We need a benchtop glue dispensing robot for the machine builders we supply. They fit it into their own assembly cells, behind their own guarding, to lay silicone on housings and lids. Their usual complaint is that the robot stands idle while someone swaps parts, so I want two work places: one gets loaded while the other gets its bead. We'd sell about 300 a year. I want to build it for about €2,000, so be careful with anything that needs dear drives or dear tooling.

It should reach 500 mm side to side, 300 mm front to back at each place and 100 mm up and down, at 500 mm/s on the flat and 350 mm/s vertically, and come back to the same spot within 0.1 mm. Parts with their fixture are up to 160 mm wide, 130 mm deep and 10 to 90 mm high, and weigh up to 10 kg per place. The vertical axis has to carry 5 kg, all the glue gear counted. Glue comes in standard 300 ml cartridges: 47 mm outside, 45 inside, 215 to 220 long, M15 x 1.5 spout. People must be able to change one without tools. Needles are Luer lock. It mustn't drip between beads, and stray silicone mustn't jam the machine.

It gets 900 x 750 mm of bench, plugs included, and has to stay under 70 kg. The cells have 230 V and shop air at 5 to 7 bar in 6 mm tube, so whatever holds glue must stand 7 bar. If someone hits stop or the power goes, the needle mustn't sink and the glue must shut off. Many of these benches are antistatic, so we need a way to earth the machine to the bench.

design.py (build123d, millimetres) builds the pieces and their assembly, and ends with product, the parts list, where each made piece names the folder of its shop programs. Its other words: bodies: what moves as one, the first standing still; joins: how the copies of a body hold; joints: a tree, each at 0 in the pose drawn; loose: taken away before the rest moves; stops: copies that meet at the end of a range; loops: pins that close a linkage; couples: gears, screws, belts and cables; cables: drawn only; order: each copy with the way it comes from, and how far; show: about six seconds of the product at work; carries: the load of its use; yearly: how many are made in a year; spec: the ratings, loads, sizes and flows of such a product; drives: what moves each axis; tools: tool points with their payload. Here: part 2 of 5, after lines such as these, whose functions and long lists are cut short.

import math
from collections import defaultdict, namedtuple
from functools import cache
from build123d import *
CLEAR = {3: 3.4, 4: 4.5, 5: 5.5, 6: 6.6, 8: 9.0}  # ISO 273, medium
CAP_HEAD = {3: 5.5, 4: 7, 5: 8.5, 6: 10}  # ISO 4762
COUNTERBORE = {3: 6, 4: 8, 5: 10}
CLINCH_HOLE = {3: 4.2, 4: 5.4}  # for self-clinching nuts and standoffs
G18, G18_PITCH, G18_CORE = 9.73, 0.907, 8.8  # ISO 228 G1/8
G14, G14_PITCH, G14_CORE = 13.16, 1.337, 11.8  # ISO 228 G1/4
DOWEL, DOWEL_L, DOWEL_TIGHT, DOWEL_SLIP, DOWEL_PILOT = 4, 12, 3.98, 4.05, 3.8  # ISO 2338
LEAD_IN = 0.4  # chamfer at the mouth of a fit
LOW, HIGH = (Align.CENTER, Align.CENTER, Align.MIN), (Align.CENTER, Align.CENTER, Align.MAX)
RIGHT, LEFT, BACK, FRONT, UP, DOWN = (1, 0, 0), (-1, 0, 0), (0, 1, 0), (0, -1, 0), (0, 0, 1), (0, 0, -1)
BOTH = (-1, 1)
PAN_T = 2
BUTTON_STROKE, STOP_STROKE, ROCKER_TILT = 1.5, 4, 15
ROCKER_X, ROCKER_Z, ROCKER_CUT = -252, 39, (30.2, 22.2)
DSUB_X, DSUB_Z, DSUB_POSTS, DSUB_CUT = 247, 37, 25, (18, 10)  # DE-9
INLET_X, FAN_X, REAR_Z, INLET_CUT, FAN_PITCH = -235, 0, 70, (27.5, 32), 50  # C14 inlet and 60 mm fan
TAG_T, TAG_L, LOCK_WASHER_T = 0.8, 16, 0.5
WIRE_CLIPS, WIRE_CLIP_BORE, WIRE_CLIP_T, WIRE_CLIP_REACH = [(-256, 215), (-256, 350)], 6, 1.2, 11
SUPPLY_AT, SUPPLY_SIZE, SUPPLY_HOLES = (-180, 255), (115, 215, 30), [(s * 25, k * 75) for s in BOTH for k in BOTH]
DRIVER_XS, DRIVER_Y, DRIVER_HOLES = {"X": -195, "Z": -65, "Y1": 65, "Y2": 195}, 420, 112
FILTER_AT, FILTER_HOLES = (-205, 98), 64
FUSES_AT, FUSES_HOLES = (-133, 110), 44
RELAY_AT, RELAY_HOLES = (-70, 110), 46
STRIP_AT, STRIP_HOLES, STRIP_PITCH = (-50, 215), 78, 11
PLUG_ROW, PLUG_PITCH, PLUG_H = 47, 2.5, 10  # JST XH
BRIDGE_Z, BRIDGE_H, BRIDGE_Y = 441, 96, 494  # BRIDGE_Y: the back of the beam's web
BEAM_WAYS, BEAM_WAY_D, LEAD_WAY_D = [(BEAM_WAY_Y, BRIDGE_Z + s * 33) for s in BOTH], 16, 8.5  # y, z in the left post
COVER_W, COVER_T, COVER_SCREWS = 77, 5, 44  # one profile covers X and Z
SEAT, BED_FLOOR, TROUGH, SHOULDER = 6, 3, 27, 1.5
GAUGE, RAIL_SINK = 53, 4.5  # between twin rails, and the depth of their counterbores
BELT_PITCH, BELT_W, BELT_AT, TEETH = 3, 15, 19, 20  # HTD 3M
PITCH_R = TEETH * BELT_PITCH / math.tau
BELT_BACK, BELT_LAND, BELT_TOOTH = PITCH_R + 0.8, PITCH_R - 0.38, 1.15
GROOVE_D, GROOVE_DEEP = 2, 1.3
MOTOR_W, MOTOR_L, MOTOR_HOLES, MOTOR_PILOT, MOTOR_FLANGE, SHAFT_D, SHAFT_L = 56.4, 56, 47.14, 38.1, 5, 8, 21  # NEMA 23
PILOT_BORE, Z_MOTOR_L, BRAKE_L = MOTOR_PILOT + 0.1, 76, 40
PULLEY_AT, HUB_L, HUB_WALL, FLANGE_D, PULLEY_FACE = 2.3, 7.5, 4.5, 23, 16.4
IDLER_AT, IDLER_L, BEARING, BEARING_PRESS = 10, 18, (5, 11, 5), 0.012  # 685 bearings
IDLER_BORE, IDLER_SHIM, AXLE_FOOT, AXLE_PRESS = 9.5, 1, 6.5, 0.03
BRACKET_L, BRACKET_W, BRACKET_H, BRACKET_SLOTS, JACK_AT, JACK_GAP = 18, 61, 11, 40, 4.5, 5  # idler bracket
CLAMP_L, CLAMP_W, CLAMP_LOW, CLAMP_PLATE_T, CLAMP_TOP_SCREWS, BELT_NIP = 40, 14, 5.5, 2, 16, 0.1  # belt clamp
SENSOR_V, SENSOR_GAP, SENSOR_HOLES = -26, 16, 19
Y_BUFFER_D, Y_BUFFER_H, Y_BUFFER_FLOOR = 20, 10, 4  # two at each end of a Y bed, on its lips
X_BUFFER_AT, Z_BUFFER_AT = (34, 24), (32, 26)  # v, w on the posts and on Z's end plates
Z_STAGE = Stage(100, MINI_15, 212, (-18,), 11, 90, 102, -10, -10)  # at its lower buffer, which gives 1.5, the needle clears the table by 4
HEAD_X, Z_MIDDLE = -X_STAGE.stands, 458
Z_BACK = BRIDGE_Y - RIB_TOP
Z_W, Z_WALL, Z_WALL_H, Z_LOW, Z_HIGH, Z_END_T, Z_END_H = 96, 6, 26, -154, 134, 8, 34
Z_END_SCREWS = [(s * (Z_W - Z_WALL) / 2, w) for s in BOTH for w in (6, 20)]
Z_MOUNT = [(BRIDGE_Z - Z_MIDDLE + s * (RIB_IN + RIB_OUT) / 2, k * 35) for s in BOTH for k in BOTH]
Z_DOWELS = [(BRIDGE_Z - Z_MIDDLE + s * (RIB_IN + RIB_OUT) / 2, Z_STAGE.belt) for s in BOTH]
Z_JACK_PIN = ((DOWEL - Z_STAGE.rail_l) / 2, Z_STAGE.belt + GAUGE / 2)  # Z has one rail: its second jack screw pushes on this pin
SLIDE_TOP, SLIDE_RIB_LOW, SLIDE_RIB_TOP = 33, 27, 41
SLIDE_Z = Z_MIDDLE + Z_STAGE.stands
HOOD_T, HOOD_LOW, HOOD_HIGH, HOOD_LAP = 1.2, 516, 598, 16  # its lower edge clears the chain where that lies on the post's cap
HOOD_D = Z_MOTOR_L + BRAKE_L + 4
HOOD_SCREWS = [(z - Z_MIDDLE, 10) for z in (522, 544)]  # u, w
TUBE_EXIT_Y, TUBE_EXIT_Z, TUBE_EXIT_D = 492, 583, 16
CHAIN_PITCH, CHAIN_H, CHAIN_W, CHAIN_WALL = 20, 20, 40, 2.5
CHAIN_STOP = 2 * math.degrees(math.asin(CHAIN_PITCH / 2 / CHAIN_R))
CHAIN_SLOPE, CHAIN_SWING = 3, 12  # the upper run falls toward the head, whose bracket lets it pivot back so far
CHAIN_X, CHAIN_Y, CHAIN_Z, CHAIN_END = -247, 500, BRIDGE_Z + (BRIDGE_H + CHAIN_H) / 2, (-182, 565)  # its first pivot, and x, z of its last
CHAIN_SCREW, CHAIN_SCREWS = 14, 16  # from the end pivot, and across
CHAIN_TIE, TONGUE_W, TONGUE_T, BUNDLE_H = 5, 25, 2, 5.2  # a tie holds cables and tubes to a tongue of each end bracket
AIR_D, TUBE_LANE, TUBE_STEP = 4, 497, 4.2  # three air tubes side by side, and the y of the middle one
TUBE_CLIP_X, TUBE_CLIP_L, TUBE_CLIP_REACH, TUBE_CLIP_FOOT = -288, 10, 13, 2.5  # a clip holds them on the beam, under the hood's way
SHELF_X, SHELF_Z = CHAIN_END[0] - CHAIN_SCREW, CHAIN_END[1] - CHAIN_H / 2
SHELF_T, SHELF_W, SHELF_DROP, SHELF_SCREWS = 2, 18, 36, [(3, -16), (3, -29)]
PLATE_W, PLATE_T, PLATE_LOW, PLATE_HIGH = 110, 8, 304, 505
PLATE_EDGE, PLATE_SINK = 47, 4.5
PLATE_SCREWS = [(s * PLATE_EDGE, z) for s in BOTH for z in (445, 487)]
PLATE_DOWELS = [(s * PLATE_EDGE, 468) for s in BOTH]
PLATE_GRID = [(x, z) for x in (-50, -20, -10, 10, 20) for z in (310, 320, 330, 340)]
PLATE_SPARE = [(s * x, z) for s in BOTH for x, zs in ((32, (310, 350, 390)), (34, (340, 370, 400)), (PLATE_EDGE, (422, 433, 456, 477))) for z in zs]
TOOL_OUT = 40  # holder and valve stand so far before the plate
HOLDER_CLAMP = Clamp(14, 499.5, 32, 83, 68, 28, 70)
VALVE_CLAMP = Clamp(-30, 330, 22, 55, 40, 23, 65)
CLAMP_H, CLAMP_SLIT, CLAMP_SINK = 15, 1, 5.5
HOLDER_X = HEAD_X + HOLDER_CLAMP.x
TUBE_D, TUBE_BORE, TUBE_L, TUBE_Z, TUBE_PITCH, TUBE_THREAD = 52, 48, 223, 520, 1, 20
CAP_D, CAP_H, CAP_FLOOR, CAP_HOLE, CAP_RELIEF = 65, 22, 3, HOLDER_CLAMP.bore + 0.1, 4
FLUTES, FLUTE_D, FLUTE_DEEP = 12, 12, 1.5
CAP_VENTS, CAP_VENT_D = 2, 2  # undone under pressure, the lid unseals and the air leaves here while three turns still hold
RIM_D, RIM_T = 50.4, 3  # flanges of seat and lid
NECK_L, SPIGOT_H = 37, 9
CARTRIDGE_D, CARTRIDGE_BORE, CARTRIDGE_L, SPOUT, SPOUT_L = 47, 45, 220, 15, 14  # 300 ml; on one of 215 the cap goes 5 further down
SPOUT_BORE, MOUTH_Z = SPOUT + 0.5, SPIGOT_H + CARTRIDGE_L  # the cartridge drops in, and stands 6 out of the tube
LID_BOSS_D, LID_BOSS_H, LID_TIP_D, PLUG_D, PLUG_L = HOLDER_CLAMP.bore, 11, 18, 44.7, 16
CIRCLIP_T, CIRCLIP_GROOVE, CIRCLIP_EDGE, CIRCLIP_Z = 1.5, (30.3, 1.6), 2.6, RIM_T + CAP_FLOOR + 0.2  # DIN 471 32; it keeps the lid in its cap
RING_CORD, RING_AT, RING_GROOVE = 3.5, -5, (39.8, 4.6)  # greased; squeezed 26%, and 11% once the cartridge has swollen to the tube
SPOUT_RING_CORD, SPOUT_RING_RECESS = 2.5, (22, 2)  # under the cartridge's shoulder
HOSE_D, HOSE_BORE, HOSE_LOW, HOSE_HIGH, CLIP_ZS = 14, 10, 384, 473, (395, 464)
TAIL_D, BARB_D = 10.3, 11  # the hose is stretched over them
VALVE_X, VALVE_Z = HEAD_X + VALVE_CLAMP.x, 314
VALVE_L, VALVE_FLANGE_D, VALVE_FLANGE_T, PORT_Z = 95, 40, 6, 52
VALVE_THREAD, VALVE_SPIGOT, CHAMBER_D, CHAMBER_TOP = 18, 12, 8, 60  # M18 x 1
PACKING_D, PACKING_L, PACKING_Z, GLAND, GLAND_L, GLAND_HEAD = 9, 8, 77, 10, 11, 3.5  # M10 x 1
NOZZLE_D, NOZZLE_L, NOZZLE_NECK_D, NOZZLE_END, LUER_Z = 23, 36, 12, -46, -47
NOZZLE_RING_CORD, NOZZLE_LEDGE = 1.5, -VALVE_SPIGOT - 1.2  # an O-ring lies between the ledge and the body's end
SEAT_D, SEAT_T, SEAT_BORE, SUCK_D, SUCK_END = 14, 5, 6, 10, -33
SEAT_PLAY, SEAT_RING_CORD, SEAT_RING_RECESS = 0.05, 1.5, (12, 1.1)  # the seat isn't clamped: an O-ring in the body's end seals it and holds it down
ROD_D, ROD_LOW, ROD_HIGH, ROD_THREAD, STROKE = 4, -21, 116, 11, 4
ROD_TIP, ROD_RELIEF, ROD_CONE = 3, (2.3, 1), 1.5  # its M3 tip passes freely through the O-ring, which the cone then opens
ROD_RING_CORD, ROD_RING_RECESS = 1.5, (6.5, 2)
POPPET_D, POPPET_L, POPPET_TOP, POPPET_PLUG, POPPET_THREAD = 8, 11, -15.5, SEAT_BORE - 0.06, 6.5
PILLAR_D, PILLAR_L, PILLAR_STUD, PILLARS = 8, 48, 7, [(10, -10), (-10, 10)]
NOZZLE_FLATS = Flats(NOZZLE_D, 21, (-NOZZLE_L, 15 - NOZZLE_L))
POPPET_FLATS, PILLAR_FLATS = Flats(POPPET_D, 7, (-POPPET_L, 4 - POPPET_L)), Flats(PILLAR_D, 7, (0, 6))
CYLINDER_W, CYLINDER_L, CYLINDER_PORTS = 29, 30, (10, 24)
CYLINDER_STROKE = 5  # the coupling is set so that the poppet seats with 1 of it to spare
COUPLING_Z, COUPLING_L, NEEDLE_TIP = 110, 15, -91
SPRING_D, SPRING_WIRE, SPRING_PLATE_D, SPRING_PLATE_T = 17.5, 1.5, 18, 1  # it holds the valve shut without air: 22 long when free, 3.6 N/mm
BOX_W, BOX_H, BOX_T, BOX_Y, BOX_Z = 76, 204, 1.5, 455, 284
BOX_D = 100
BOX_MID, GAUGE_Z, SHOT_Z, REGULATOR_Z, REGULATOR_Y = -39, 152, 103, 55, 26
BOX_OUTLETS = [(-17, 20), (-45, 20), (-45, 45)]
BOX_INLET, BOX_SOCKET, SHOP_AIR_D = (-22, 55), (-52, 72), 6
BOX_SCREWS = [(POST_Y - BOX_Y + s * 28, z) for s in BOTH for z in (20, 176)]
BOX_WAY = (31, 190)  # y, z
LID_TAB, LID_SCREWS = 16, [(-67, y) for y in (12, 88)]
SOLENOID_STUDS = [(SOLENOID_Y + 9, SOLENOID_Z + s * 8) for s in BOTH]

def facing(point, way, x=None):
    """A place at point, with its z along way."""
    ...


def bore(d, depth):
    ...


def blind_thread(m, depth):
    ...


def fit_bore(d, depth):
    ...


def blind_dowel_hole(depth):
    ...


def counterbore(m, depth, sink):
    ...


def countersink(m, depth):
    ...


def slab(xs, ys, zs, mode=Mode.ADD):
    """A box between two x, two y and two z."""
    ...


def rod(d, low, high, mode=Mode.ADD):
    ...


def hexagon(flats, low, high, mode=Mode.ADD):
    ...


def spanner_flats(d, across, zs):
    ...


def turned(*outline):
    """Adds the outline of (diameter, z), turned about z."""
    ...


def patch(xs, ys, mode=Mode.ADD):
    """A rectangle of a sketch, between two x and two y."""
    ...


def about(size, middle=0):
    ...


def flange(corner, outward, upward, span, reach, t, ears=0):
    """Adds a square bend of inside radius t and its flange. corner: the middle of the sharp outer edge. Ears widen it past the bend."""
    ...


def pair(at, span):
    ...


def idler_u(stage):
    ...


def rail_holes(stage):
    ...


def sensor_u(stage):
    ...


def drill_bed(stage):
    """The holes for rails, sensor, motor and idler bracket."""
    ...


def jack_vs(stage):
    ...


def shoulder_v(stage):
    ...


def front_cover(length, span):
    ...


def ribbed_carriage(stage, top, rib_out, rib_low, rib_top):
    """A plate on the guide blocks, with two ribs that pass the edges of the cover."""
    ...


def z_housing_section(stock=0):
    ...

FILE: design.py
def make_z_housing():
    with BuildPart() as housing:
        extrude(Pos(Z_LOW, 0, 0) * z_housing_section(), amount=Z_HIGH - Z_LOW, dir=RIGHT)
        slab((Z_STAGE.rail_l / 2, Z_HIGH), about(8, shoulder_v(Z_STAGE)), (SEAT, Z_WALL_H), Mode.SUBTRACT)  # the shoulder ends with the rail
        drill_bed(Z_STAGE)
        shelf = [(SHELF_Z + z - Z_MIDDLE, HEAD_X - SHELF_X - x) for x, z in SHELF_SCREWS]
        key_ways = [(BRIDGE_Z - Z_MIDDLE, v) for v in about(CLAMP_TOP_SCREWS)]  # a key reaches the X belt's clamp
        for d, points in ((CLEAR[4], Z_MOUNT + key_ways + [(sensor_u(Z_STAGE), SENSOR_V)]), (3, shelf)):
            with Locations(*[(u, v, SEAT) for u, v in points]):
                bore(d, SEAT)
        with Locations(*[facing((u, v, 0), DOWN) for u, v in Z_DOWELS]):
            fit_bore(DOWEL_SLIP, BED_FLOOR)
        with Locations((*Z_JACK_PIN, SEAT)):
            fit_bore(DOWEL_TIGHT, SEAT)
        with Locations(*[facing((u, v, w), way) for u, way in ((Z_LOW, LEFT), (Z_HIGH, RIGHT)) for v, w in Z_END_SCREWS]):
            blind_thread(3, 9)
        with Locations(*[facing((u, s * Z_W / 2, w), (0, s, 0)) for s in BOTH for u, w in HOOD_SCREWS]):
            bore(3, Z_WALL)
    return housing.part


def make_z_end_plate():  # x = 0 lies on the housing's end
    with BuildPart() as plate:
        slab((0, Z_END_T), about(Z_W), (0, Z_END_H))
        chamfer(plate.edges().filter_by(Axis.X).group_by(Axis.Z)[-1], Z_END_H - Z_WALL_H - 2)
        key_ways = [(-v, SEAT + JACK_AT) for v in jack_vs(Z_STAGE)]  # a key reaches the jack screws from below
        with Locations(*[facing((Z_END_T, v, w), RIGHT) for v, w in Z_END_SCREWS + key_ways]):
            bore(CLEAR[3], Z_END_T)
        with Locations(facing((Z_END_T, *Z_BUFFER_AT), RIGHT)):
            bore(4, Z_END_T)
        with Locations(*[(Z_END_T / 2, s * COVER_SCREWS / 2, Z_END_H) for s in BOTH]):
            blind_thread(3, 6)
    return plate.part


def make_z_cover():
    return front_cover(Z_HIGH - Z_LOW + 2 * Z_END_T + 1, Z_HIGH - Z_LOW + Z_END_T)


def make_z_slide():
    def on_ribs(points):
        return [(z - SLIDE_Z, x, SLIDE_RIB_TOP) for x, z in points]

    with BuildPart() as slide:
        ribbed_carriage(Z_STAGE, SLIDE_TOP, PLATE_W / 2, SLIDE_RIB_LOW, SLIDE_RIB_TOP)
        with Locations(*on_ribs(PLATE_SCREWS)):
            bore(4, SLIDE_RIB_TOP - SLIDE_RIB_LOW)
        with Locations(*on_ribs(PLATE_DOWELS)):
            blind_dowel_hole(DOWEL_L / 2)
    return slide.part


def make_chain_shelf():  # its top carries the chain's moving end
    with BuildPart() as shelf:
        slab(about(SHELF_W), (2 * SHELF_T, CHAIN_Y + CHAIN_W / 2 - Z_BACK), (-SHELF_T, 0))
        flange((0, 0, 0), FRONT, DOWN, SHELF_W, SHELF_DROP, SHELF_T)
        with Locations(*[(0, CHAIN_Y - Z_BACK + s * CHAIN_SCREWS / 2) for s in BOTH]):
            bore(CLINCH_HOLE[3], SHELF_T)
        with Locations(*[facing((x, 0, z), FRONT) for x, z in SHELF_SCREWS]):
            bore(CLEAR[3], SHELF_T)
    return shelf.part


def make_motor_hood():  # open below; the origin is the middle of its back
    t, width, height = HOOD_T, Z_W + 2 * HOOD_T, HOOD_HIGH - HOOD_LOW
    middle, back = (HOOD_LOW + HOOD_HIGH) / 2, Z_BACK + HOOD_D
    with BuildPart() as hood:
        front, top = 0.5 - HOOD_D, height / 2
        slab(about(width - 4 * t), (front, -2 * t), (top - t, top))
        flange((0, 0, top), BACK, DOWN, width - 4 * t, height - 0.5, t, ears=t - 0.3)
        for s in BOTH:
            flange((s * width / 2, front / 2 - t, top), (s, 0, 0), DOWN, -front - 2 * t, height, t, ears=2 * t)
            slab((s * Z_W / 2, s * width / 2), (-HOOD_D - HOOD_LAP, front), (-top, top - 2 * t))
        with Locations(*[facing((s * width / 2, -HOOD_D - w, Z_MIDDLE + u - middle), (s, 0, 0)) for s in BOTH for u, w in HOOD_SCREWS]):
            bore(CLEAR[3], t)
        slab((Z_W / 2, width / 2), (-HOOD_D - HOOD_LAP, CHAIN_Y + CHAIN_W / 2 + 2 - back), (SHELF_Z - 2 - middle, SHELF_Z + CHAIN_H + 4 - middle), Mode.SUBTRACT)
        with Locations(facing((-width / 2, TUBE_EXIT_Y - back, TUBE_EXIT_Z - middle), LEFT)):
            bore(TUBE_EXIT_D, t)
        with BuildSketch(Plane.XZ):  # vents
            with GridLocations(0, 9, 1, 6):
                SlotOverall(60, 4)
        extrude(amount=t, mode=Mode.SUBTRACT)
    return hood.part


# ================================================================ dispensing head
def make_tool_plate():  # y = 0 is its face
    with BuildPart() as plate:
        slab(about(PLATE_W), (0, PLATE_T), (PLATE_LOW, PLATE_HIGH))
        fillet(plate.edges().filter_by(Axis.Y), 2)
        with Locations(*[facing((x, 0, z), FRONT) for x, z in PLATE_GRID + PLATE_SPARE + pair(HOLDER_CLAMP, HOLDER_CLAMP.screws)]):
            bore(5, PLATE_T)
        with Locations(*[facing((x, PLATE_T, z), BACK) for x, z in PLATE_DOWELS]):
            fit_bore(DOWEL_SLIP, PLATE_T)
        with Locations(*[facing((x, 0, z), FRONT) for x, z in PLATE_SCREWS]):
            counterbore(4, PLATE_T, PLATE_SINK)
    return plate.part


def clamp_half(clamp, depth):
    """Half of a split clamp about z; depth is negative for the front one."""
    with BuildPart() as half:
        slab(about(clamp.width), (math.copysign(CLAMP_SLIT / 2, depth), depth), about(CLAMP_H))
        Hole(clamp.bore / 2)
        with Locations(*[facing((x, min(depth, 0), 0), FRONT) for x in about(clamp.screws)]):
            bore(CLEAR[5], abs(depth))
            if depth < 0:
                bore(COUNTERBORE[5], CLAMP_SINK)
    return half.part


def make_holder_bracket():
    return clamp_half(HOLDER_CLAMP, TOOL_OUT)


def make_holder_strap():
    return clamp_half(HOLDER_CLAMP, -HOLDER_CLAMP.front)


def make_valve_bracket():
    return clamp_half(VALVE_CLAMP, TOOL_OUT)


def make_valve_strap():
    return clamp_half(VALVE_CLAMP, -VALVE_CLAMP.front)


def make_holder_tube():  # M52 x 1 at both ends
    with BuildPart() as tube:
        rod(TUBE_D, 0, TUBE_L)
        chamfer(tube.edges().filter_by(GeomType.CIRCLE), 0.7)
        with Locations(facing((0, 0, 0), DOWN), (0, 0, TUBE_L)):
            fit_bore(TUBE_BORE, TUBE_L)
    return tube.part


def cap_outline():
    with BuildSketch() as outline:
        Circle(CAP_D / 2)
        with PolarLocations((CAP_D + FLUTE_D) / 2 - FLUTE_DEEP, FLUTES):
            Circle(FLUTE_D / 2, mode=Mode.SUBTRACT)
    return outline.sketch


def make_holder_cap():  # a ring nut; z = 0 is its outer end
    relief = CAP_FLOOR + CAP_RELIEF
    with BuildPart() as cap:
        turned((CAP_HOLE, 0), (CAP_D - 4, 0), (CAP_D, 2), (CAP_D, CAP_H - 1), (CAP_D - 2, CAP_H), (TUBE_D, CAP_H), (TUBE_D, relief),
               (TUBE_D + 0.6, relief), (TUBE_D + 0.6, CAP_FLOOR), (CAP_HOLE, CAP_FLOOR))
        extrude(cap_outline(), amount=CAP_H, mode=Mode.INTERSECT)
        with Locations((0, 0, CAP_FLOOR)), PolarLocations(RIM_D / 2, CAP_VENTS):
            bore(CAP_VENT_D, CAP_FLOOR)
    return cap.part


def make_holder_seat():  # z = 0 lies on the tube's lower end; the cartridge's shoulder seals on its top, the nipple screws in from below
    neck, end, pilot = HOLDER_CLAMP.bore, -RIM_T - NECK_L, TUBE_BORE - 0.4
    with BuildPart() as seat:
        turned((0, end), (neck - 2, end), (neck, end + 1), (neck, -RIM_T), (RIM_D, -RIM_T), (RIM_D, 0), (pilot, 0), (pilot, SPIGOT_H - 0.5), (pilot - 1, SPIGOT_H), (0, SPIGOT_H))
        Hole(G14_CORE / 2)
        rod(G14, end, end + 12, Mode.SUBTRACT)
        with Locations((0, 0, SPIGOT_H)):
            bore(*SPOUT_RING_RECESS)
            bore(SPOUT_BORE, SPOUT_L + 2.5)  # clears the M15 x 1.5 spout
    return seat.part


def make_holder_lid():  # z = 0 lies on the cartridge's mouth, in which its plug seals; the cap centres it, and presses both down on the seat
    top, (root, width), (waist, slot) = RIM_T + LID_BOSS_H, RING_GROOVE, CIRCLIP_GROOVE
    low, high = about(width, RING_AT)
    with BuildPart() as lid:
        turned((0, -PLUG_L), (PLUG_D - 1.5, -PLUG_L), (PLUG_D, 1.5 - PLUG_L), (PLUG_D, low), (root, low), (root, high), (PLUG_D, high), (PLUG_D, 0),
               (RIM_D, 0), (RIM_D, RIM_T), (LID_BOSS_D, RIM_T), (LID_BOSS_D, CIRCLIP_Z), (waist, CIRCLIP_Z), (waist, CIRCLIP_Z + slot),
               (LID_BOSS_D, CIRCLIP_Z + slot), (LID_BOSS_D, CIRCLIP_Z + slot + CIRCLIP_EDGE), (LID_TIP_D, top), (0, top))
        Hole(G18_CORE / 2)
        rod(G18, top - 9, top, Mode.SUBTRACT)
    return lid.part


def make_valve_body():
    barrel, under = VALVE_CLAMP.bore, VALVE_L - VALVE_FLANGE_T
    with BuildPart() as body:
        turned((0, -VALVE_SPIGOT), (VALVE_THREAD - 1.6, -VALVE_SPIGOT), (VALVE_THREAD, 0.8 - VALVE_SPIGOT), (VALVE_THREAD, -3), (VALVE_THREAD - 1.6, -3),
               (VALVE_THREAD - 1.6, 0), (barrel, 0), (barrel, under), (VALVE_FLANGE_D, under), (VALVE_FLANGE_D, VALVE_L), (0, VALVE_L))
        Hole(ROD_D / 2 + 0.1)
        rod(CHAMBER_D, -VALVE_SPIGOT, CHAMBER_TOP, Mode.SUBTRACT)
        rod(PACKING_D, PACKING_Z, VALVE_L, Mode.SUBTRACT)
        rod(GLAND, VALVE_L - GLAND_L - 1, VALVE_L, Mode.SUBTRACT)
        with Locations((0, 0, PACKING_Z)):
            bore(*ROD_RING_RECESS)
        with Locations(facing((0, 0, -VALVE_SPIGOT), DOWN)):
            bore(*SEAT_RING_RECESS)
        with Locations(facing((barrel / 2, 0, PORT_Z), RIGHT)):
            bore(G18, 7)
            bore(G18_CORE, 9.5)
        with Locations(*[(x, y, VALVE_L) for x, y in PILLARS]):
            bore(CLEAR[3], VALVE_FLANGE_T)
    return body.part


def make_valve_nozzle():  # it tightens on the body's shoulder, metal to metal
    ledge, floor = NOZZLE_LEDGE, -VALVE_SPIGOT - SEAT_T
    with BuildPart() as nozzle:
        turned((0, NOZZLE_END), (NOZZLE_NECK_D - 1, NOZZLE_END), (NOZZLE_NECK_D, NOZZLE_END + 0.5), (NOZZLE_NECK_D, -NOZZLE_L), (NOZZLE_D - 1, -NOZZLE_L),
               (NOZZLE_D, 0.5 - NOZZLE_L), (NOZZLE_D, -0.5), (NOZZLE_D - 1, 0), (0, 0))
        spanner_flats(*NOZZLE_FLATS)
        Hole(2.5)
        for d, low, high in ((VALVE_THREAD, ledge, 0), (VALVE_THREAD + 0.4, ledge, ledge + 3), (SEAT_D, floor, 0), (SUCK_D, SUCK_END, 0), (6, NOZZLE_END, NOZZLE_END + 8)):
            rod(d, low, high, Mode.SUBTRACT)
    return nozzle.part


def make_valve_seat():
    with BuildPart() as seat:
        turned((SEAT_BORE + 1, 0), (SEAT_D - 0.1, 0), (SEAT_D - 0.1, SEAT_T - SEAT_PLAY), (SEAT_BORE, SEAT_T - SEAT_PLAY), (SEAT_BORE, 0.5))
    return seat.part


def make_valve_packing():  # it guides the rod and backs the O-ring below it, and slips out once the gland is off
    outside, inside = PACKING_D - 0.04, ROD_D + 0.1
    with BuildPart() as packing:
        turned((inside, 0), (outside - 2 * LEAD_IN, 0), (outside, LEAD_IN), (outside, PACKING_L), (inside, PACKING_L))
    return packing.part


def make_valve_gland():
    with BuildPart() as gland:
        turned((0, 0), (GLAND - 1.6, 0), (GLAND, 0.8), (GLAND, GLAND_L - 2), (GLAND - 1.6, GLAND_L - 2), (GLAND - 1.6, GLAND_L), (0, GLAND_L))
        hexagon(12, GLAND_L, GLAND_L + GLAND_HEAD)
        Hole(ROD_D / 2 + 0.05)
    return gland.part


def make_valve_rod():  # M3 below, M4 above; it goes in from above
    waist, relief = ROD_RELIEF
    with BuildPart() as stem:
        turned((0, ROD_LOW), (ROD_TIP - 0.8, ROD_LOW), (ROD_TIP, ROD_LOW + 0.4), (ROD_TIP, POPPET_TOP - relief), (waist, POPPET_TOP - relief), (waist, POPPET_TOP),
               (ROD_TIP, POPPET_TOP), (ROD_D, POPPET_TOP + ROD_CONE), (ROD_D, ROD_HIGH - 0.5), (ROD_D - 1, ROD_HIGH), (0, ROD_HIGH))
    return stem.part


def make_valve_poppet():  # rising, its plug shuts the seat's bore 0.5 before its cone seats, and so draws 14 mm3 back; z = 0 is its top
    cone = (POPPET_D - POPPET_PLUG) / 2
    with BuildPart() as poppet:
        turned((0, -POPPET_L), (POPPET_D, -POPPET_L), (POPPET_D, -2), (POPPET_PLUG, cone - 2), (POPPET_PLUG, -0.5), (POPPET_PLUG - 0.5, 0), (0, 0))
        blind_thread(ROD_TIP, POPPET_THREAD)
        spanner_flats(*POPPET_FLATS)
    return poppet.part


def make_valve_pillar():
    top = PILLAR_L + PILLAR_STUD
    with BuildPart() as pillar:
        turned((0, 0), (PILLAR_D, 0), (PILLAR_D, PILLAR_L), (3, PILLAR_L), (3, PILLAR_L + 1.5), (4, PILLAR_L + 1.5), (4, top - 0.5), (3, top), (0, top))
        spanner_flats(*PILLAR_FLATS)
        with Locations(facing((0, 0, 0), DOWN)):
            blind_thread(3, 8)
    return pillar.part


def make_spring_plate():  # clamped between the coupling and its nut
    with BuildPart() as plate:
        rod(SPRING_PLATE_D, 0, SPRING_PLATE_T)
        Hole(CLEAR[4] / 2)
    return plate.part


# ================================================================ air box
def make_air_box():  # a tray that opens to the left
    t = BOX_T
    with BuildPart() as box:
        slab((-t, 0), (2 * t, BOX_D - 2 * t), (2 * t, BOX_H - 2 * t))
        for y, way in ((0, FRONT), (BOX_D, BACK)):
            flange((0, y, BOX_H / 2), way, LEFT, BOX_H - 4 * t, BOX_W, t, ears=2 * t)
        for z, way in ((0, DOWN), (BOX_H, UP)):
            flange((0, BOX_D / 2, z), way, LEFT, BOX_D - 4 * t, BOX_W, t, ears=t - 0.3)
        holes = [(d, [facing((BOX_MID, 0, z), FRONT)]) for d, z in ((40.4, GAUGE_Z), (12.2, SHOT_Z), (30.4, REGULATOR_Z))]
        holes += [(12.2, [(x, y, BOX_H) for x, y in BOX_OUTLETS] + [facing((*BOX_SOCKET, 0), DOWN)]),
                  (14.2, [facing((*BOX_INLET, 0), DOWN)]),
                  (CLEAR[3], [facing((x, y, z), way) for x, y in LID_SCREWS for z, way in ((0, DOWN), (BOX_H, UP))])]
        holes += [(d, [facing((0, y, z), RIGHT) for y, z in points]) for d, points in ((CLEAR[4], BOX_SCREWS), (3, SOLENOID_STUDS), (LEAD_WAY_D + 0.5, [BOX_WAY]))]
        for d, places in holes:
            with Locations(*places):
                bore(d, t)
    return box.part


def make_air_box_lid():
    t, width = BOX_T, BOX_D - 2 * BOX_T - 0.8
    with BuildPart() as lid:
        slab((-BOX_W, t - BOX_W), about(width, BOX_D / 2), (3 * t, BOX_H - 3 * t))
        for z, way in ((t, DOWN), (BOX_H - t, UP)):
            flange((-BOX_W, BOX_D / 2, z), way, RIGHT, width, LID_TAB - 2, t)
            with Locations(*[facing((x, y, z), way) for x, y in LID_SCREWS]):
                bore(CLINCH_HOLE[3], t)
    return lid.part


def make_pendant_holder():  # a pocket, open above; x = 0 lies on the post, and the slot takes the bush of the pendant's cable
    t = POCKET_T
    with BuildPart() as holder:
        slab((2 * t, POCKET_D - 2 * t), about(PENDANT_W), (0, t))
        flange((0, 0, 0), LEFT, UP, PENDANT_W, POCKET_H, t)
        flange((POCKET_D, 0, 0), RIGHT, UP, PENDANT_W, POCKET_LIP, t)
        corners = holder.edges().filter_by(Axis.X).group_by(Axis.Z)
        fillet(corners[-1] + corners[-2], 4)
        slab((0, t), about(12), (t + 10, POCKET_H), Mode.SUBTRACT)
        with Locations(*[facing((t, y, z), RIGHT) for y, z in POCKET_SCREWS]):
            bore(CLEAR[4], t)
    return holder.part


# ================================================================ standard parts
def shank(m, length):
    turned((0, -length), (0.76 * m, -length), (m, 0.12 * m - length), (m, 0), (0, 0))


@cache
def make_cap_screw(m, length):  # ISO 4762
    with BuildPart() as screw:
        rod(CAP_HEAD[m], 0, m)
        chamfer(screw.edges().sort_by(Axis.Z)[-1], 0.08 * m)
        shank(m, length)
        hexagon({3: 2.5, 4: 3, 5: 4, 6: 5}[m], 0.45 * m, m, Mode.SUBTRACT)
    return screw.part


@cache
def make_button_screw(m, length):  # ISO 7380
    with BuildPart() as screw:
        rod(1.9 * m, 0, 0.55 * m)
        fillet(screw.edges().sort_by(Axis.Z)[-1], 0.48 * m)
        shank(m, length)
        hexagon({3: 2, 4: 2.5}[m], 0.2 * m, m, Mode.SUBTRACT)
    return screw.part


@cache
def make_flat_screw(m, length):  # ISO 10642
    with BuildPart() as screw:
        Cone(m / 2, 1.12 * m, 0.62 * m, align=HIGH)
        shank(m, length)
        hexagon({3: 2, 4: 2.5, 5: 3, 6: 4}[m], -0.44 * m, 0, Mode.SUBTRACT)
    return screw.part


@cache
def make_set_screw(m, length):  # ISO 4026
    with BuildPart() as screw:
        shank(m, length)
        hexagon(m / 2, -m / 2, 0, Mode.SUBTRACT)
    return screw.part


@cache
def make_nut(thread, flats, height):
    with BuildPart() as nut:
        hexagon(flats, 0, height)
        Hole(thread / 2)
    return nut.part


@cache
def make_clinch_nut(m, outside, height):
    with BuildPart() as nut:
        rod(outside, 0, height)
        rod(CLINCH_HOLE[m], -0.9, 0)
        Hole(m / 2)
    return nut.part


@cache
def make_ring(inside, outside, height):  # washers, bearing rings, standoffs, sleeves
    with BuildPart() as ring:
        rod(outside, 0, height)
        Hole(inside / 2)
    return ring.part


@cache
def make_pin(d, length):  # dowels and studs
    with BuildPart() as pin:
        rod(d, 0, length)
        chamfer(pin.edges().sort_by(Axis.Z)[-1], 0.1 * d)
    return pin.part


def make_stud_rubber(d, tip, height, m, stud):  # feet and buffers; the rubber lies below z = 0
    with BuildPart() as rubber:
        Cone(tip / 2, d / 2, height, align=HIGH)
        fillet(rubber.edges().sort_by(Axis.Z)[0], 0.1 * d)
        add(make_pin(m, stud))
    return rubber.part


def make_y_buffer():
    with BuildPart() as buffer:
        rod(Y_BUFFER_D, 0, Y_BUFFER_H)
        fillet(buffer.edges().sort_by(Axis.Z)[-1], 2)
        with Locations((0, 0, Y_BUFFER_H)):
            counterbore(4, Y_BUFFER_H, Y_BUFFER_H - Y_BUFFER_FLOOR)
    return buffer.part


def make_bush(d, wall, rim=1.8):  # it lines a cable's hole, and its four barbs snap out behind the wall
    end = -wall - 2
    with BuildPart() as bush:
        turned((d - 1.6, end), (d - 0.6, end), (d + 0.8, -wall - 0.1), (d - 0.2, -wall - 0.1), (d - 0.2, 0), (d + rim, 0), (d + rim, 1), (d - 0.6, 1), (d - 1.6, 0.5))
        with PolarLocations(0, 2, 45, 180):
            slab(about(2 * d), about(1.2), (end, -0.5), Mode.SUBTRACT)
    return bush.part


def make_wire_clip(inside):  # a P-clip, with its screw at the origin
    r = inside / 2 + WIRE_CLIP_T
    with BuildPart() as clip:
        with BuildSketch(Plane.XZ):
            patch((-WIRE_CLIP_REACH, 5), (0, 2 * WIRE_CLIP_T))
            with Locations((-WIRE_CLIP_REACH, r)):
                Circle(r)
                Circle(inside / 2, mode=Mode.SUBTRACT)
        extrude(amount=5, both=True)
        Hole(CLEAR[4] / 2)
    return clip.part


def make_tube_clip():  # a half saddle over the three air tubes, with its screw at the origin
    inside, wall = 3 * TUBE_STEP, 1.5
    with BuildPart() as clip:
        with BuildSketch(Plane.YZ) as section:
            patch((-4, TUBE_CLIP_REACH), (0, TUBE_CLIP_FOOT))
            patch(about(inside + 2 * wall, TUBE_CLIP_REACH), (0, TUBE_STEP + wall))
            fillet(section.vertices().group_by(Axis.Y)[-1], wall)
            patch(about(inside, TUBE_CLIP_REACH), (0, TUBE_STEP), Mode.SUBTRACT)
        extrude(amount=TUBE_CLIP_L / 2, both=True)
        Hole(CLEAR[3] / 2)
    return clip.part


def make_cable_tie():  # round the bundle, on x, and the tongue under it
    with BuildPart() as tie:
        with BuildSketch(Plane.YZ):
            with Locations((0, -TONGUE_T / 2)):
                RectangleRounded(TONGUE_W + 2, BUNDLE_H + TONGUE_T + 2, 1)
                Rectangle(TONGUE_W, BUNDLE_H + TONGUE_T, mode=Mode.SUBTRACT)
        extrude(amount=1.8, both=True)
        slab(about(5), about(5), (BUNDLE_H / 2, BUNDLE_H / 2 + 4))
    return tie.part


def make_circlip():  # DIN 471 32 x 1.5
    inner, back, lug, lug_w, gap, eye = CIRCLIP_GROOVE[0] / 2, 3.6, 5.2, 5, 4.7, 2.5
    with BuildPart() as clip:
        with BuildSketch():
            with Locations((0, -0.2 * back)):
                Circle(inner + 0.8 * back)
            patch(about(gap + 2 * lug_w), (0, inner + lug))
            Circle(inner + lug, mode=Mode.INTERSECT)
            Circle(inner, mode=Mode.SUBTRACT)
            patch(about(gap), (0, 2 * inner), Mode.SUBTRACT)
            with Locations(*pair((0, inner + 2), gap + lug_w)):
                Circle(eye / 2, mode=Mode.SUBTRACT)
        extrude(amount=CIRCLIP_T)
    return clip.part


def make_valve_spring():  # its five coils are drawn as a grooved sleeve, just shorter than the open valve presses them; shut, they reach up to the plate
    inside, waist, length = SPRING_D - 2 * SPRING_WIRE, SPRING_D - SPRING_WIRE, COUPLING_Z - SPRING_PLATE_T - VALVE_L - STROKE - 0.5
    pitch = length / 4.4
    coils = [(d, (k + part) * pitch) for k in range(5) for d, part in ((SPRING_D, 0), (SPRING_D, 0.4), (waist, 0.5), (waist, 0.9))]
    with BuildPart() as spring:
        turned((inside, 0), *coils[:-3], (SPRING_D, length), (inside, length))
    return spring.part


def make_o_ring(inside, outside, cord):  # between two diameters
    with BuildPart() as ring:
        Torus((inside + outside) / 4, cord / 2)
    return ring.part


# ================================================================ bought drive parts
def rail_section(guide, play):
    w, waist, h = guide.width / 2 + play, 0.42 * guide.width + play, guide.height
    with BuildSketch(Plane.YZ) as section:
        Polygon((0, 0), (w, 0), (w, 0.45 * h), (waist, 0.58 * h), (waist, 0.68 * h), (w, 0.8 * h), (w, h + play), (0, h + play), align=None)
        mirror(about=Plane.YZ)
    return section.sketch


def make_rail(stage):
    with BuildPart() as rail:
        extrude(rail_section(stage.guide, 0), amount=stage.rail_l / 2, both=True)
        with Locations(*[(u, 0, stage.guide.height) for u, v in rail_holes(stage) if v == stage.rails[0]]):
            CounterBoreHole(1.75, 3, RAIL_SINK)
    return rail.part

def make_guide_block(guide):
    with BuildPart() as block:
        slab(about(guide.steel_l), about(guide.block_w), (guide.gap, guide.top))
        slab(about(guide.block_l), about(guide.block_w - 0.8), (guide.gap, guide.top - 0.5))  # end caps with their wipers
        extrude(rail_section(guide, 0.05), amount=guide.block_l, both=True, mode=Mode.SUBTRACT)
        with Locations((0, 0, guide.top)), GridLocations(guide.along, guide.across, 2, 2):
            bore(3, guide.deep)
    return block.part


MOTOR_REAR, ROTOR_D, MOTOR_PLUG_X = 14, 34, MOTOR_W / 2 + 3


def motor_stack(low, high):
    """A length of the motor's body, with room for the screws at its corners."""
    slab(about(MOTOR_W), about(MOTOR_W), (low, high))
    with GridLocations(MOTOR_W, MOTOR_W, 2, 2):
        slab(about(19), about(19), (low, high), Mode.SUBTRACT)


@cache
def make_motor_caps(length, shaft_d):
    with BuildPart() as caps:
        motor_stack(-length, MOTOR_REAR - length)
        slab(about(6, MOTOR_PLUG_X), about(16), about(8, MOTOR_REAR / 2 - length))  # keyed plug
        with BuildSketch():
            RectangleRounded(MOTOR_W, MOTOR_W, 4)
            with GridLocations(MOTOR_HOLES, MOTOR_HOLES, 2, 2):
                Circle(2.55, mode=Mode.SUBTRACT)
        extrude(amount=-MOTOR_FLANGE)
        rod(MOTOR_PILOT, 0, 1.6)
        Hole(shaft_d / 2 + 0.03)
    return caps.part


@cache
def make_motor_stator(length):
    with BuildPart() as stator:
        motor_stack(MOTOR_REAR - length, -MOTOR_FLANGE)
        Hole(ROTOR_D / 2 + 0.3)
    return stator.part


def make_motor_rotor(length, shaft_d, braked=False):
    with BuildPart() as rotor:
        rod(shaft_d, -length - 7 * braked, SHAFT_L)
        chamfer(rotor.edges().sort_by(Axis.Z)[-1], 0.5)
        rod(ROTOR_D, MOTOR_REAR - length + 1, -MOTOR_FLANGE - 1)
        rod(12, MOTOR_REAR - length + 0.1, -MOTOR_FLANGE - 0.1)
        slab((shaft_d / 2 - 0.5, shaft_d), about(shaft_d), (3, SHAFT_L), Mode.SUBTRACT)  # flat for the set screw
        if braked:
            rod(42, -length - 7, -length - 3.1)  # friction disc
    return rotor.part


def make_brake():  # springs close it, 24 V opens it
    with BuildPart() as brake:
        rod(MOTOR_W - 0.4, -Z_MOTOR_L - BRAKE_L, -Z_MOTOR_L)
        chamfer(brake.edges().sort_by(Axis.Z)[0], 1)
        rod(43, -Z_MOTOR_L - 7.1, -Z_MOTOR_L - 3, Mode.SUBTRACT)
        rod(15, -Z_MOTOR_L - BRAKE_L, -Z_MOTOR_L, Mode.SUBTRACT)
        slab(about(8, MOTOR_PLUG_X - 1), about(8), about(6, -Z_MOTOR_L - 14))  # plug
    return brake.part


def toothed_rim(low, face):
    with BuildSketch(Plane.XY.offset(low)) as teeth:
        Circle(BELT_LAND)
        with PolarLocations(BELT_LAND, TEETH):
            SlotOverall(2 * GROOVE_DEEP, GROOVE_D, mode=Mode.SUBTRACT)
    extrude(teeth.sketch, amount=face)


def make_idler():
    _, outside, width = BEARING
    with BuildPart() as idler:
        toothed_rim(1, IDLER_L - 2)
        for z in (0, IDLER_L - 1):
            rod(FLANGE_D - 1, z, z + 1)
        Hole(IDLER_BORE / 2)
        with Locations(facing((0, 0, 0), DOWN), (0, 0, IDLER_L)):
            fit_bore(outside - BEARING_PRESS, width)
    return idler.part


def make_pulley(shaft_d):
    hub_r = shaft_d / 2 + HUB_WALL
    with BuildPart() as pulley:
        toothed_rim(HUB_L + 1, PULLEY_FACE)
        rod(2 * hub_r, 0, HUB_L)
        for z in (HUB_L, HUB_L + 1 + PULLEY_FACE):
            rod(FLANGE_D, z, z + 1)
        Hole(shaft_d / 2)
        with Locations(facing((hub_r, 0, HUB_L / 2), RIGHT), facing((0, hub_r, HUB_L / 2), BACK)):
            bore(3, hub_r)
    return pulley.part


def make_belt(stage):  # the motor's pulley turns about z; its two ends butt in the clamp, and it is drawn closed
    span, turn = stage.motor - idler_u(stage), TEETH * BELT_PITCH / 2

    def point(s, r):  # s along the pitch line from the pulley's +y side, r from the line between the axes
        half, s = divmod(s % (2 * (span + turn)), span + turn)
        a = max(s - span, 0) / PITCH_R
        x, y = -min(s, span) - r * math.sin(a), r * math.cos(a)
        return (-span - x, -y) if half else (x, y)

    tooth = [(-0.9, BELT_LAND + 0.02), (-0.45, BELT_LAND - BELT_TOOTH), (0.45, BELT_LAND - BELT_TOOTH), (0.9, BELT_LAND + 0.02)]
    inside = Wire.make_polygon([point(k * BELT_PITCH + s, r) for k in range(round(2 * (span + turn) / BELT_PITCH)) for s, r in tooth])
    with BuildSketch() as back:
        with Locations((-span / 2, 0)):
            SlotCenterToCenter(span, 2 * BELT_BACK)
    with BuildPart() as belt:
        extrude(Face(back.wire(), [inside]), amount=BELT_W, dir=UP)
    return belt.part


def make_home_sensor():  # slotted light barrier
    with BuildPart() as sensor:
        slab(about(6.4), about(25), (0, 3))
        slab(about(6.4), about(13), (0, 17))
        slab(about(6.4), about(5), (8, 17), Mode.SUBTRACT)
        with GridLocations(0, SENSOR_HOLES, 1, 2):
            Hole(1.6)
    return sensor.part


def chain_cheeks(swing=0):
    """The sides of a link: its pins at x = 0, the eyes for the next link's pins one pitch on. The chain bends toward +z, and back by swing."""
    r, inside = CHAIN_H / 2, CHAIN_W / 2 - 2 * CHAIN_WALL
    stop, back = (0.1 + r * math.tan(math.radians(angle)) for angle in (CHAIN_STOP / 2, swing))
    with BuildPart() as cheeks:
        for y, lobe in ((inside, 0), (inside + CHAIN_WALL, CHAIN_PITCH)):
            with BuildSketch(Plane.XZ.offset(y)):
                Polygon((back, -r), (CHAIN_PITCH - 0.1, -r), (CHAIN_PITCH - 0.1, 0), (CHAIN_PITCH - stop, r), (stop, r), (0.1, 0), align=None)
                with Locations((lobe, 0)):
                    Circle(r - 1.5)
                with Locations((CHAIN_PITCH - lobe, 0)):
                    Circle(r - 1.3, mode=Mode.SUBTRACT)
                with Locations((CHAIN_PITCH, 0)):
                    Circle(2.7, mode=Mode.SUBTRACT)
            extrude(amount=CHAIN_WALL)
        with Locations(facing((0, -inside, 0), FRONT)):
            rod(5, 0, 2 * CHAIN_WALL - 0.5)
        mirror(about=Plane.XZ)
    add(cheeks.part)


def chain_bar(xs, side):
    slab(xs, about(CHAIN_W - 4 * CHAIN_WALL), (side * CHAIN_H / 2, side * (CHAIN_H / 2 - CHAIN_WALL)))


@cache
def make_chain_link():
    with BuildPart() as link:
        chain_cheeks()
        for side in BOTH:
            chain_bar(about(12, CHAIN_PITCH / 2), side)
    return link.part


def make_chain_bracket(side):  # -1 on the beam, 1 on the head
    x = CHAIN_SCREW if side > 0 else CHAIN_PITCH - CHAIN_SCREW
    with BuildPart() as bracket:
        chain_cheeks(CHAIN_SWING * (side > 0))
        slab(about(CHAIN_PITCH, CHAIN_PITCH / 2 + side * CHAIN_PITCH), about(CHAIN_W), about(CHAIN_H), Mode.SUBTRACT)
        chain_bar(about(12, x), side)
        for far, deep in ((6, CHAIN_H / 2), (CHAIN_SCREW - 1.5, BUNDLE_H / 2 + TONGUE_T)):  # the tongue for the tie
            slab((x - side * 4.5, x - side * far), about(TONGUE_W), (side * BUNDLE_H / 2, side * deep))
        with Locations(*[facing((x, y, side * (CHAIN_H / 2 - CHAIN_WALL)), (0, 0, -side)) for y in about(CHAIN_SCREWS)]):
            countersink(3, CHAIN_WALL)
    return bracket.part


# ================================================================ bought electrics; panel parts seat on z = 0
SUPPLY_TERMINALS = {name: (-50 + 9.5 * k, 8 - SUPPLY_SIZE[1] / 2, 19.5) for k, name in enumerate(("L", "N", "PE", "-1", "-2", "-3", "+1", "+2", "+3"))}


def tabs(points, width, low, high):
    with Locations(*points):
        slab(about(0.8), about(width), (low, high))


def make_power_supply():
    width, length, height = SUPPLY_SIZE
    with BuildPart() as supply:
        slab(about(width), (17 - length / 2, length / 2), (0, height))
        slab(about(width), about(length), (0, 1.5))
        with BuildSketch(Plane.XY.offset(height)):  # vents and the fan's grille
            with Locations((0, -30)), GridLocations(0, 9, 1, 11):
                Rectangle(90, 4)
            with Locations((0, 68)):
                for r in (30, 23, 16):
                    Circle(r)
                    Circle(r - 4, mode=Mode.SUBTRACT)
        extrude(amount=-1, mode=Mode.SUBTRACT)
        with Locations(*SUPPLY_HOLES):
            rod(4, 0, 4, Mode.SUBTRACT)
    return supply.part


def make_supply_terminals():
    with BuildPart() as block:
        slab((-55, 31), (2 - SUPPLY_SIZE[1] / 2, 17 - SUPPLY_SIZE[1] / 2), (1.5, 17))
        with Locations(*SUPPLY_TERMINALS.values()):
            rod(6.6, -2.5, 0)
    return block.part


def ears(span, width):
    """The foot of a unit on the tray, with two holes."""
    slab(about(span + 10), about(width), (0, 3))
    with GridLocations(span, 0, 2, 1):
        Hole(CLEAR[4] / 2)


DRIVER_PLUGS = {"signal": (-28, -42, 22), "power": (8, -42, 22), "motor": (32, -42, 22)}


def make_stepper_driver():
    with BuildPart() as driver:
        ears(DRIVER_HOLES, 75)
        slab(about(102), about(75), (0, 34))
        with Locations((0, 26)), GridLocations(8, 0, 12, 1):
            slab(about(4), about(23), (3, 34), Mode.SUBTRACT)  # cooling fins
        for (x, y, z), width in zip(DRIVER_PLUGS.values(), (30, 12, 22)):
            slab(about(width, x), about(10, y), (8, z))
    return driver.part


def make_mains_filter():
    with BuildPart() as unit:
        ears(FILTER_HOLES, 20)
        slab(about(52), about(36), (0, 28))
        tabs([(s * 18, k * 7) for s in BOTH for k in BOTH], 6.3, 28, 36)
    return unit.part


def make_fuse_holder():  # two ways, with their blade fuses
    with BuildPart() as holder:
        ears(FUSES_HOLES, 14)
        slab(about(30), about(42), (0, 14))
        with GridLocations(14, 0, 2, 1):
            slab(about(5), about(19), (14, 22))
        tabs([(s * 7, k * 16) for s in BOTH for k in BOTH], 6.3, 14, 22)
    return holder.part


def make_stop_relay():
    with BuildPart() as relay:
        ears(RELAY_HOLES, 14)
        slab(about(34), about(50), (0, 26))
        tabs([(s * 11, k * 12) for s in (-1, 0, 1) for k in BOTH], 6.3, 26, 34)
    return relay.part


def make_terminal_strip():  # three poles bridged for 0 V, three for the switched 24 V
    with BuildPart() as strip:
        ears(STRIP_HOLES, 22)
        slab(about(6 * STRIP_PITCH), about(22), (0, 9))
        with GridLocations(STRIP_PITCH, 0, 7, 1):
            slab(about(1.5), about(22), (0, 16))
        with GridLocations(STRIP_PITCH, 11, 6, 2):
            rod(6.5, 9, 12)
    return strip.part


@cache
def make_board_plug(pins):  # JST XH header with its plug
    with BuildPart() as plug:
        slab(about(PLUG_PITCH * pins + 2.4), about(5.8), (0, 7))
        slab(about(PLUG_PITCH * pins + 0.8), about(4.2), (7, PLUG_H))
        slab(about(2), (-2.9, -2.1), (3, 7), Mode.SUBTRACT)  # key
    return plug.part


def make_mains_inlet():  # IEC 60320 C14
    width, height = INLET_CUT
    with BuildPart() as inlet:
        with BuildSketch():
            RectangleRounded(31, 36, 2)
        extrude(amount=3)
        with BuildSketch():
            RectangleRounded(width - 0.4, height - 0.4, 2.3)
        extrude(amount=-24)
        with BuildSketch(Plane.XY.offset(3)):
            Polygon((-12.3, -3.3), (12.3, -3.3), (12.3, 8.3), (7.3, 13.3), (-7.3, 13.3), (-12.3, 8.3), align=None)
        extrude(amount=-16.5, mode=Mode.SUBTRACT)
        slab(about(24), (-14, -6), (2, 3), Mode.SUBTRACT)  # fuse drawer
        with Locations((-7, 3), (7, 3), (0, 7)):
            slab(about(2), about(4), (-14, 1.5))
        tabs([(-7, 3), (7, 3), (0, 7)], 6.3, -32, -24)
        snaps(width, 8)
    return inlet.part


def snaps(cut, width):
    """Two wedges that spring out behind a 2 mm wall."""
    with BuildSketch(Plane.XZ) as wedges:
        Polygon((cut / 2 - 0.5, -PAN_T - 0.1), (cut / 2 - 0.5, -PAN_T - 8), (cut / 2 + 0.6, -PAN_T - 0.1), align=None)
        mirror(about=Plane.YZ)
    extrude(wedges.sketch, amount=width / 2, both=True)


def make_fan_frame():
    with BuildPart() as frame:
        with BuildSketch():
            RectangleRounded(60, 60, 4)
            with GridLocations(FAN_PITCH, FAN_PITCH, 2, 2):
                Circle(2.15, mode=Mode.SUBTRACT)
        extrude(amount=25)
        Hole(28.5)
        rod(31, 0, 3)
        with PolarLocations(22, 3):
            slab(about(14.5), about(3.5), (0, 3))
    return frame.part


def make_fan_rotor():
    with BuildPart() as rotor:
        rod(31, 3, 24)
        with Locations((0, 0, 14)), PolarLocations(19, 7):
            Box(15, 1.2, 20, rotation=(45, 0, 0))
    return rotor.part


def make_rocker_housing():
    width, height = ROCKER_CUT
    with BuildPart() as housing:
        Box(32, 25, 2.2, align=LOW)
        chamfer(housing.faces().sort_by(Axis.Z)[-1].edges(), 0.6)
        Box(width - 0.3, height - 0.3, 17, align=HIGH)
        slab(about(23), about(18), (-4, 3), Mode.SUBTRACT)
        snaps(width, 10)
        tabs([(x, s * 5.5) for x in (0, 10) for s in BOTH], 6.3, -26, -17)
    return housing.part


def make_rocker():
    with BuildPart() as rocker:
        with BuildSketch(Plane.XZ):
            Polygon((-11.2, -1), (0, -4), (11.2, -1), (11.2, 2.6), (0, 2.8), (-10.2, 5.8), align=None)
        extrude(amount=8.8, both=True)
    return rocker.part


def make_button_body(barrel, head, depth):
    with BuildPart() as body:
        turned((0, -depth), (barrel - 2, -depth), (barrel - 2, -depth / 2), (barrel, -depth / 2), (barrel, 0), (head, 0), (head, 1.2), (head - 1.6, 2), (0, 2))
        rod(barrel - 3.8, -3 - BUTTON_STROKE, 2, Mode.SUBTRACT)
        tabs(pair((0, 0), barrel / 2), 2.8, -depth - 7, -depth)
    return body.part


def make_button(barrel, rise):
    with BuildPart() as button:
        rod(barrel - 4, -3, 2 + rise)
        fillet(button.edges().sort_by(Axis.Z)[-1], 0.5)
    return button.part


def make_stop_body():
    with BuildPart() as body:
        rod(24, 0, 7)
        fillet(body.edges().sort_by(Axis.Z)[-1], 1.5)
        rod(16, -10, 0)
        rod(13.4, -STOP_STROKE, 7, Mode.SUBTRACT)
        slab(about(11), about(11), (-28, -10))
        tabs([(s * 3, k * 3) for s in BOTH for k in BOTH], 2.8, -34, -28)
    return body.part


def make_stop_head():
    with BuildPart() as head:
        rod(30, 11, 21)
        fillet(head.edges().sort_by(Axis.Z)[-1], 4)
        fillet(head.edges().sort_by(Axis.Z)[0], 1.5)
        rod(13.2, 0, 11)
    return head.part


def d_shell(grow):
    with BuildSketch() as shell:
        Trapezoid(17.4 + grow, 8 + grow, 80, rotation=180)
        fillet(shell.vertices(), 2.5)
    return shell.sketch


def make_pendant_socket():  # DE-9, behind the wall
    with BuildPart() as socket:
        slab(about(31), about(12.5), (-PAN_T - 4, -PAN_T))
        slab(about(18), about(9), (-PAN_T - 10, -PAN_T))
        extrude(d_shell(0), amount=4, both=True)
        with GridLocations(DSUB_POSTS, 0, 2, 1):
            Hole(1.5)
    return socket.part


def make_screw_post():
    with BuildPart() as pillar:
        hexagon(4.8, 0, 4.5)
        shank(3, 6)
        rod(3, 0.5, 4.5, Mode.SUBTRACT)
    return pillar.part


def make_pendant_plug():
    with BuildPart() as plug:
        with BuildSketch(Plane.XZ) as outline:
            Polygon((0, 4.5), (16.5, 4.5), (16.5, 15), (9, 15), (9, 32), (5, 38), (0, 38), align=None)
            mirror(about=Plane.YZ)
        extrude(amount=7.5, both=True)
        fillet(plug.edges().filter_by(Axis.Z), 2)
        turned((0, 38), (9, 38), (7, 48), (0, 48))
        extrude(Pos(0, 0, 4.5) * d_shell(1), amount=-4)
        extrude(d_shell(0.1), amount=4.2, mode=Mode.SUBTRACT)
        with GridLocations(DSUB_POSTS, 0, 2, 1):
            Hole(1.6)
    return plug.part


def make_thumb_screw():
    with BuildPart() as screw:
        rod(5.5, 0, 16)
        shank(3, 13.5)
    return screw.part


# The teach pendant faces +z, and stands on y = 0.
PENDANT_W, PENDANT_GRIP, PENDANT_H, PENDANT_T = 104, 83, 212, 26
POCKET_AT, POCKET_T, POCKET_H, POCKET_LIP = (450, 170), 1.5, 64, 20  # its holder; y, z on the right post
POCKET_D, POCKET_SCREWS = PENDANT_T + 2 * POCKET_T + 1, [(46.5, 28), (46.5, 52)]  # the screws' heads lie beside the pendant
SCREEN, SCREEN_AT, KEY_PITCH = (78, 53), 167, 15.5
PENDANT_RIM, PENDANT_SEAM = 4.5, 0.6  # round its sunk face, and between the halves of its case


def pendant_keys(grow):
    with BuildSketch() as keys:
        for x, width in ((-23.5, 14), (0, 21), (23.5, 14)):
            with Locations((x, 116)):
                RectangleRounded(width + grow, 11 + grow, 2)
        for y, step, rows, height in ((87, 14, 3, 12), (44, 11.3, 4, 9.5)):
            with Locations((0, y)), GridLocations(KEY_PITCH, step, 4, rows):
                RectangleRounded(13 + grow, height + grow, 2)
    return keys.sketch


def make_pendant_case():
    grip, wide, face = PENDANT_GRIP / 2, PENDANT_W / 2, PENDANT_T / 2
    with BuildPart() as case:
        with BuildSketch() as outline:
            with BuildLine():
                Polyline((0, PENDANT_H), (0, 0), (14, 0))
                TangentArc((14, 0), (grip, 7), tangent=(1, 0))
                Line((grip, 7), (grip, 88))
                Spline((grip, 88), (wide, 134), tangents=((0, 1), (0, 1)))
                Line((wide, 134), (wide, PENDANT_H - 8))
                TangentArc((0, PENDANT_H), (wide, PENDANT_H - 8), tangent=(1, 0))
            make_face()
            fillet([v for v in outline.vertices() if round(v.Y) in (7, PENDANT_H - 8)], 5)
            mirror(about=Plane.YZ)
        extrude(amount=face, both=True)
        fillet(case.edges().group_by(Axis.Z)[0] + case.edges().group_by(Axis.Z)[-1], 3)
        with BuildSketch(Plane.XY.offset(face)):
            offset(outline.sketch, -PENDANT_RIM)
        extrude(amount=-PENDANT_SEAM, mode=Mode.SUBTRACT)
        with BuildSketch():
            patch(about(2 * PENDANT_W), about(2 * PENDANT_H, PENDANT_H / 2))
            offset(outline.sketch, -PENDANT_SEAM, mode=Mode.SUBTRACT)
        extrude(amount=PENDANT_SEAM, mode=Mode.SUBTRACT)
        slab(about(SCREEN[0]), about(SCREEN[1], SCREEN_AT), (face - 3, face), Mode.SUBTRACT)
        extrude(Pos(0, 0, face) * pendant_keys(0.4), amount=-2, mode=Mode.SUBTRACT)
        with Locations((0, 16)):
            rod(10, -face - 8, -face)  # the cable's bush
    return case.part


def make_pendant_screen():
    with BuildPart() as screen:
        slab(about(SCREEN[0]), about(SCREEN[1], SCREEN_AT), (PENDANT_T / 2 - 3, PENDANT_T / 2 - 1))
    return screen.part


def make_pendant_keys():
    with BuildPart() as keys:
        extrude(Pos(0, 0, PENDANT_T / 2 - 2) * pendant_keys(0), amount=2.8)
    return keys.part


def make_earth_tag():
    with BuildPart() as tag:
        rod(8, 0, TAG_T)
        slab((0, TAG_L), about(4), (0, TAG_T))
        slab((TAG_L / 2, TAG_L), about(4), (0, 4))
        Hole(2.15)
    return tag.part


def make_lock_washer():  # DIN 6798 A, pressed flat
    with BuildPart() as washer:
        with BuildSketch():
            Circle(4)
            Circle(2.15, mode=Mode.SUBTRACT)
            with PolarLocations(4, 11):
                Rectangle(1.8, 0.3, mode=Mode.SUBTRACT)
        extrude(amount=LOCK_WASHER_T)
    return washer.part


EARTH_CLIP_W, EARTH_CLIP_H = 10, 17


def make_earth_clip():  # a crocodile clip in its boot, shut, as one piece
    h = EARTH_CLIP_H
    with BuildPart() as clip:
        with BuildSketch(Plane.YZ):
            Polygon((0, h / 2 - 3), (12, 0), (30, 0), (59, h / 2 - 3), (59, h / 2 + 3), (30, h), (12, h), (0, h / 2 + 3), align=None)
        extrude(amount=EARTH_CLIP_W / 2, both=True)
        fillet(clip.edges(), 2)
    return clip.part


# ================================================================ bought air and glue parts
def make_cartridge():
    with BuildPart() as cartridge:
        turned((10, -SPOUT_L), (SPOUT, -SPOUT_L), (SPOUT, 0), (CARTRIDGE_D, 0), (CARTRIDGE_D, CARTRIDGE_L), (CARTRIDGE_BORE, CARTRIDGE_L), (CARTRIDGE_BORE, 2), (10, 2))
    return cartridge.part


def make_cartridge_plunger():
    with BuildPart() as plunger:
        rod(CARTRIDGE_BORE, CARTRIDGE_L - 29, CARTRIDGE_L - 19)
        rod(CARTRIDGE_BORE - 3, CARTRIDGE_L - 27, CARTRIDGE_L, Mode.SUBTRACT)
    return plunger.part


def hose_tail(low, high):
    barbs = [corner for z in (high - 16, high - 11, high - 6) for corner in ((TAIL_D, z), (BARB_D, z), (TAIL_D, z + 3))]
    turned((0, low), (TAIL_D, low), *barbs, (HOSE_BORE - 1.5, high), (0, high))


def make_hose_nipple():
    with BuildPart() as nipple:
        rod(G14, -9, 0)
        hexagon(15, 0, 6)
        hose_tail(6, 26)
        Hole(3.5)
    return nipple.part


ADAPTER_L = 11
ELBOW_REACH = HOLDER_X - VALVE_X - VALVE_CLAMP.bore / 2 - ADAPTER_L


def make_glue_elbow():  # its barb points up, its thread to -x
    with BuildPart() as elbow:
        slab(about(14), about(14), (-7, 17))
        fillet(elbow.edges().filter_by(Axis.Y).group_by(Axis.Z)[0].sort_by(Axis.X)[-1], 6)
        chamfer(elbow.edges().group_by(Axis.Y)[0] + elbow.edges().group_by(Axis.Y)[-1], 2)
        hose_tail(17, 38)
        with Locations(facing((0, 0, 0), LEFT)):
            rod(13, 0, 14)
            rod(G18, 0, ELBOW_REACH + 6)
            rod(6, -3, ELBOW_REACH + 6, Mode.SUBTRACT)
        rod(7, -3.5, 38, Mode.SUBTRACT)
    return elbow.part


def make_glue_adapter():
    with BuildPart() as adapter:
        hexagon(16, 0, ADAPTER_L)
        rod(G18, -5.5, 0)
        Hole(3)
        rod(G18, ADAPTER_L - 8, ADAPTER_L, Mode.SUBTRACT)
    return adapter.part


def make_hose_clip():
    with BuildPart() as clip:
        rod(HOSE_D + 1.6, -4.5, 4.5)
        with Locations(facing((0, -HOSE_D / 2 - 3.5, 0), LEFT)):
            rod(8.5, -6, 7)  # worm housing
        Hole(HOSE_D / 2)
    return clip.part


def make_hose_clip_key():
    with BuildPart() as key:
        with BuildSketch(Plane.XZ.offset(HOSE_D / 2 + 3.5)):
            with Locations((-10, 0)):
                Ellipse(8.5, 7)
            patch((-7, 0), about(20), Mode.SUBTRACT)
        extrude(amount=2, both=True)
    return key.part


PISTON_LOW, PISTON_HIGH = 14, 23


def make_cylinder_body():  # z = 0 is the face that the rod leaves
    with BuildPart() as body:
        Box(CYLINDER_W, CYLINDER_W, CYLINDER_L, align=LOW)
        chamfer(body.edges().filter_by(Axis.Z), 2.5)
        with GridLocations(CYLINDER_W - 2, 0, 2, 1):
            rod(4, 0, CYLINDER_L, Mode.SUBTRACT)  # grooves for sensors
        rod(16, PISTON_LOW - STROKE, PISTON_HIGH + CYLINDER_STROKE - STROKE, Mode.SUBTRACT)
        rod(6.1, 0, PISTON_LOW, Mode.SUBTRACT)
        with Locations(*PILLARS):
            rod(4, 0, PILLAR_STUD + 2, Mode.SUBTRACT)
        with Locations(*[facing((0, -CYLINDER_W / 2, z), FRONT) for z in CYLINDER_PORTS]):
            bore(5, 5)
            bore(1.5, 8)
    return body.part


def make_cylinder_piston():
    with BuildPart() as piston:
        rod(15.9, PISTON_LOW, PISTON_HIGH)
        rod(6, -10, PISTON_LOW)
        rod(4, -25, -10)
    return piston.part


def make_luer_adapter():  # M6 to a male Luer lock, ISO 80369-7; it hangs below z = 0
    with BuildPart() as adapter:
        turned((2, 7), (6, 7), (6, 0), (8, 0), (8, -3), (10, -3), (10, -8), (9, -9), (9, -17), (7, -17), (7, -10), (4.42, -10), (3.94, -18), (2, -18))
    return adapter.part
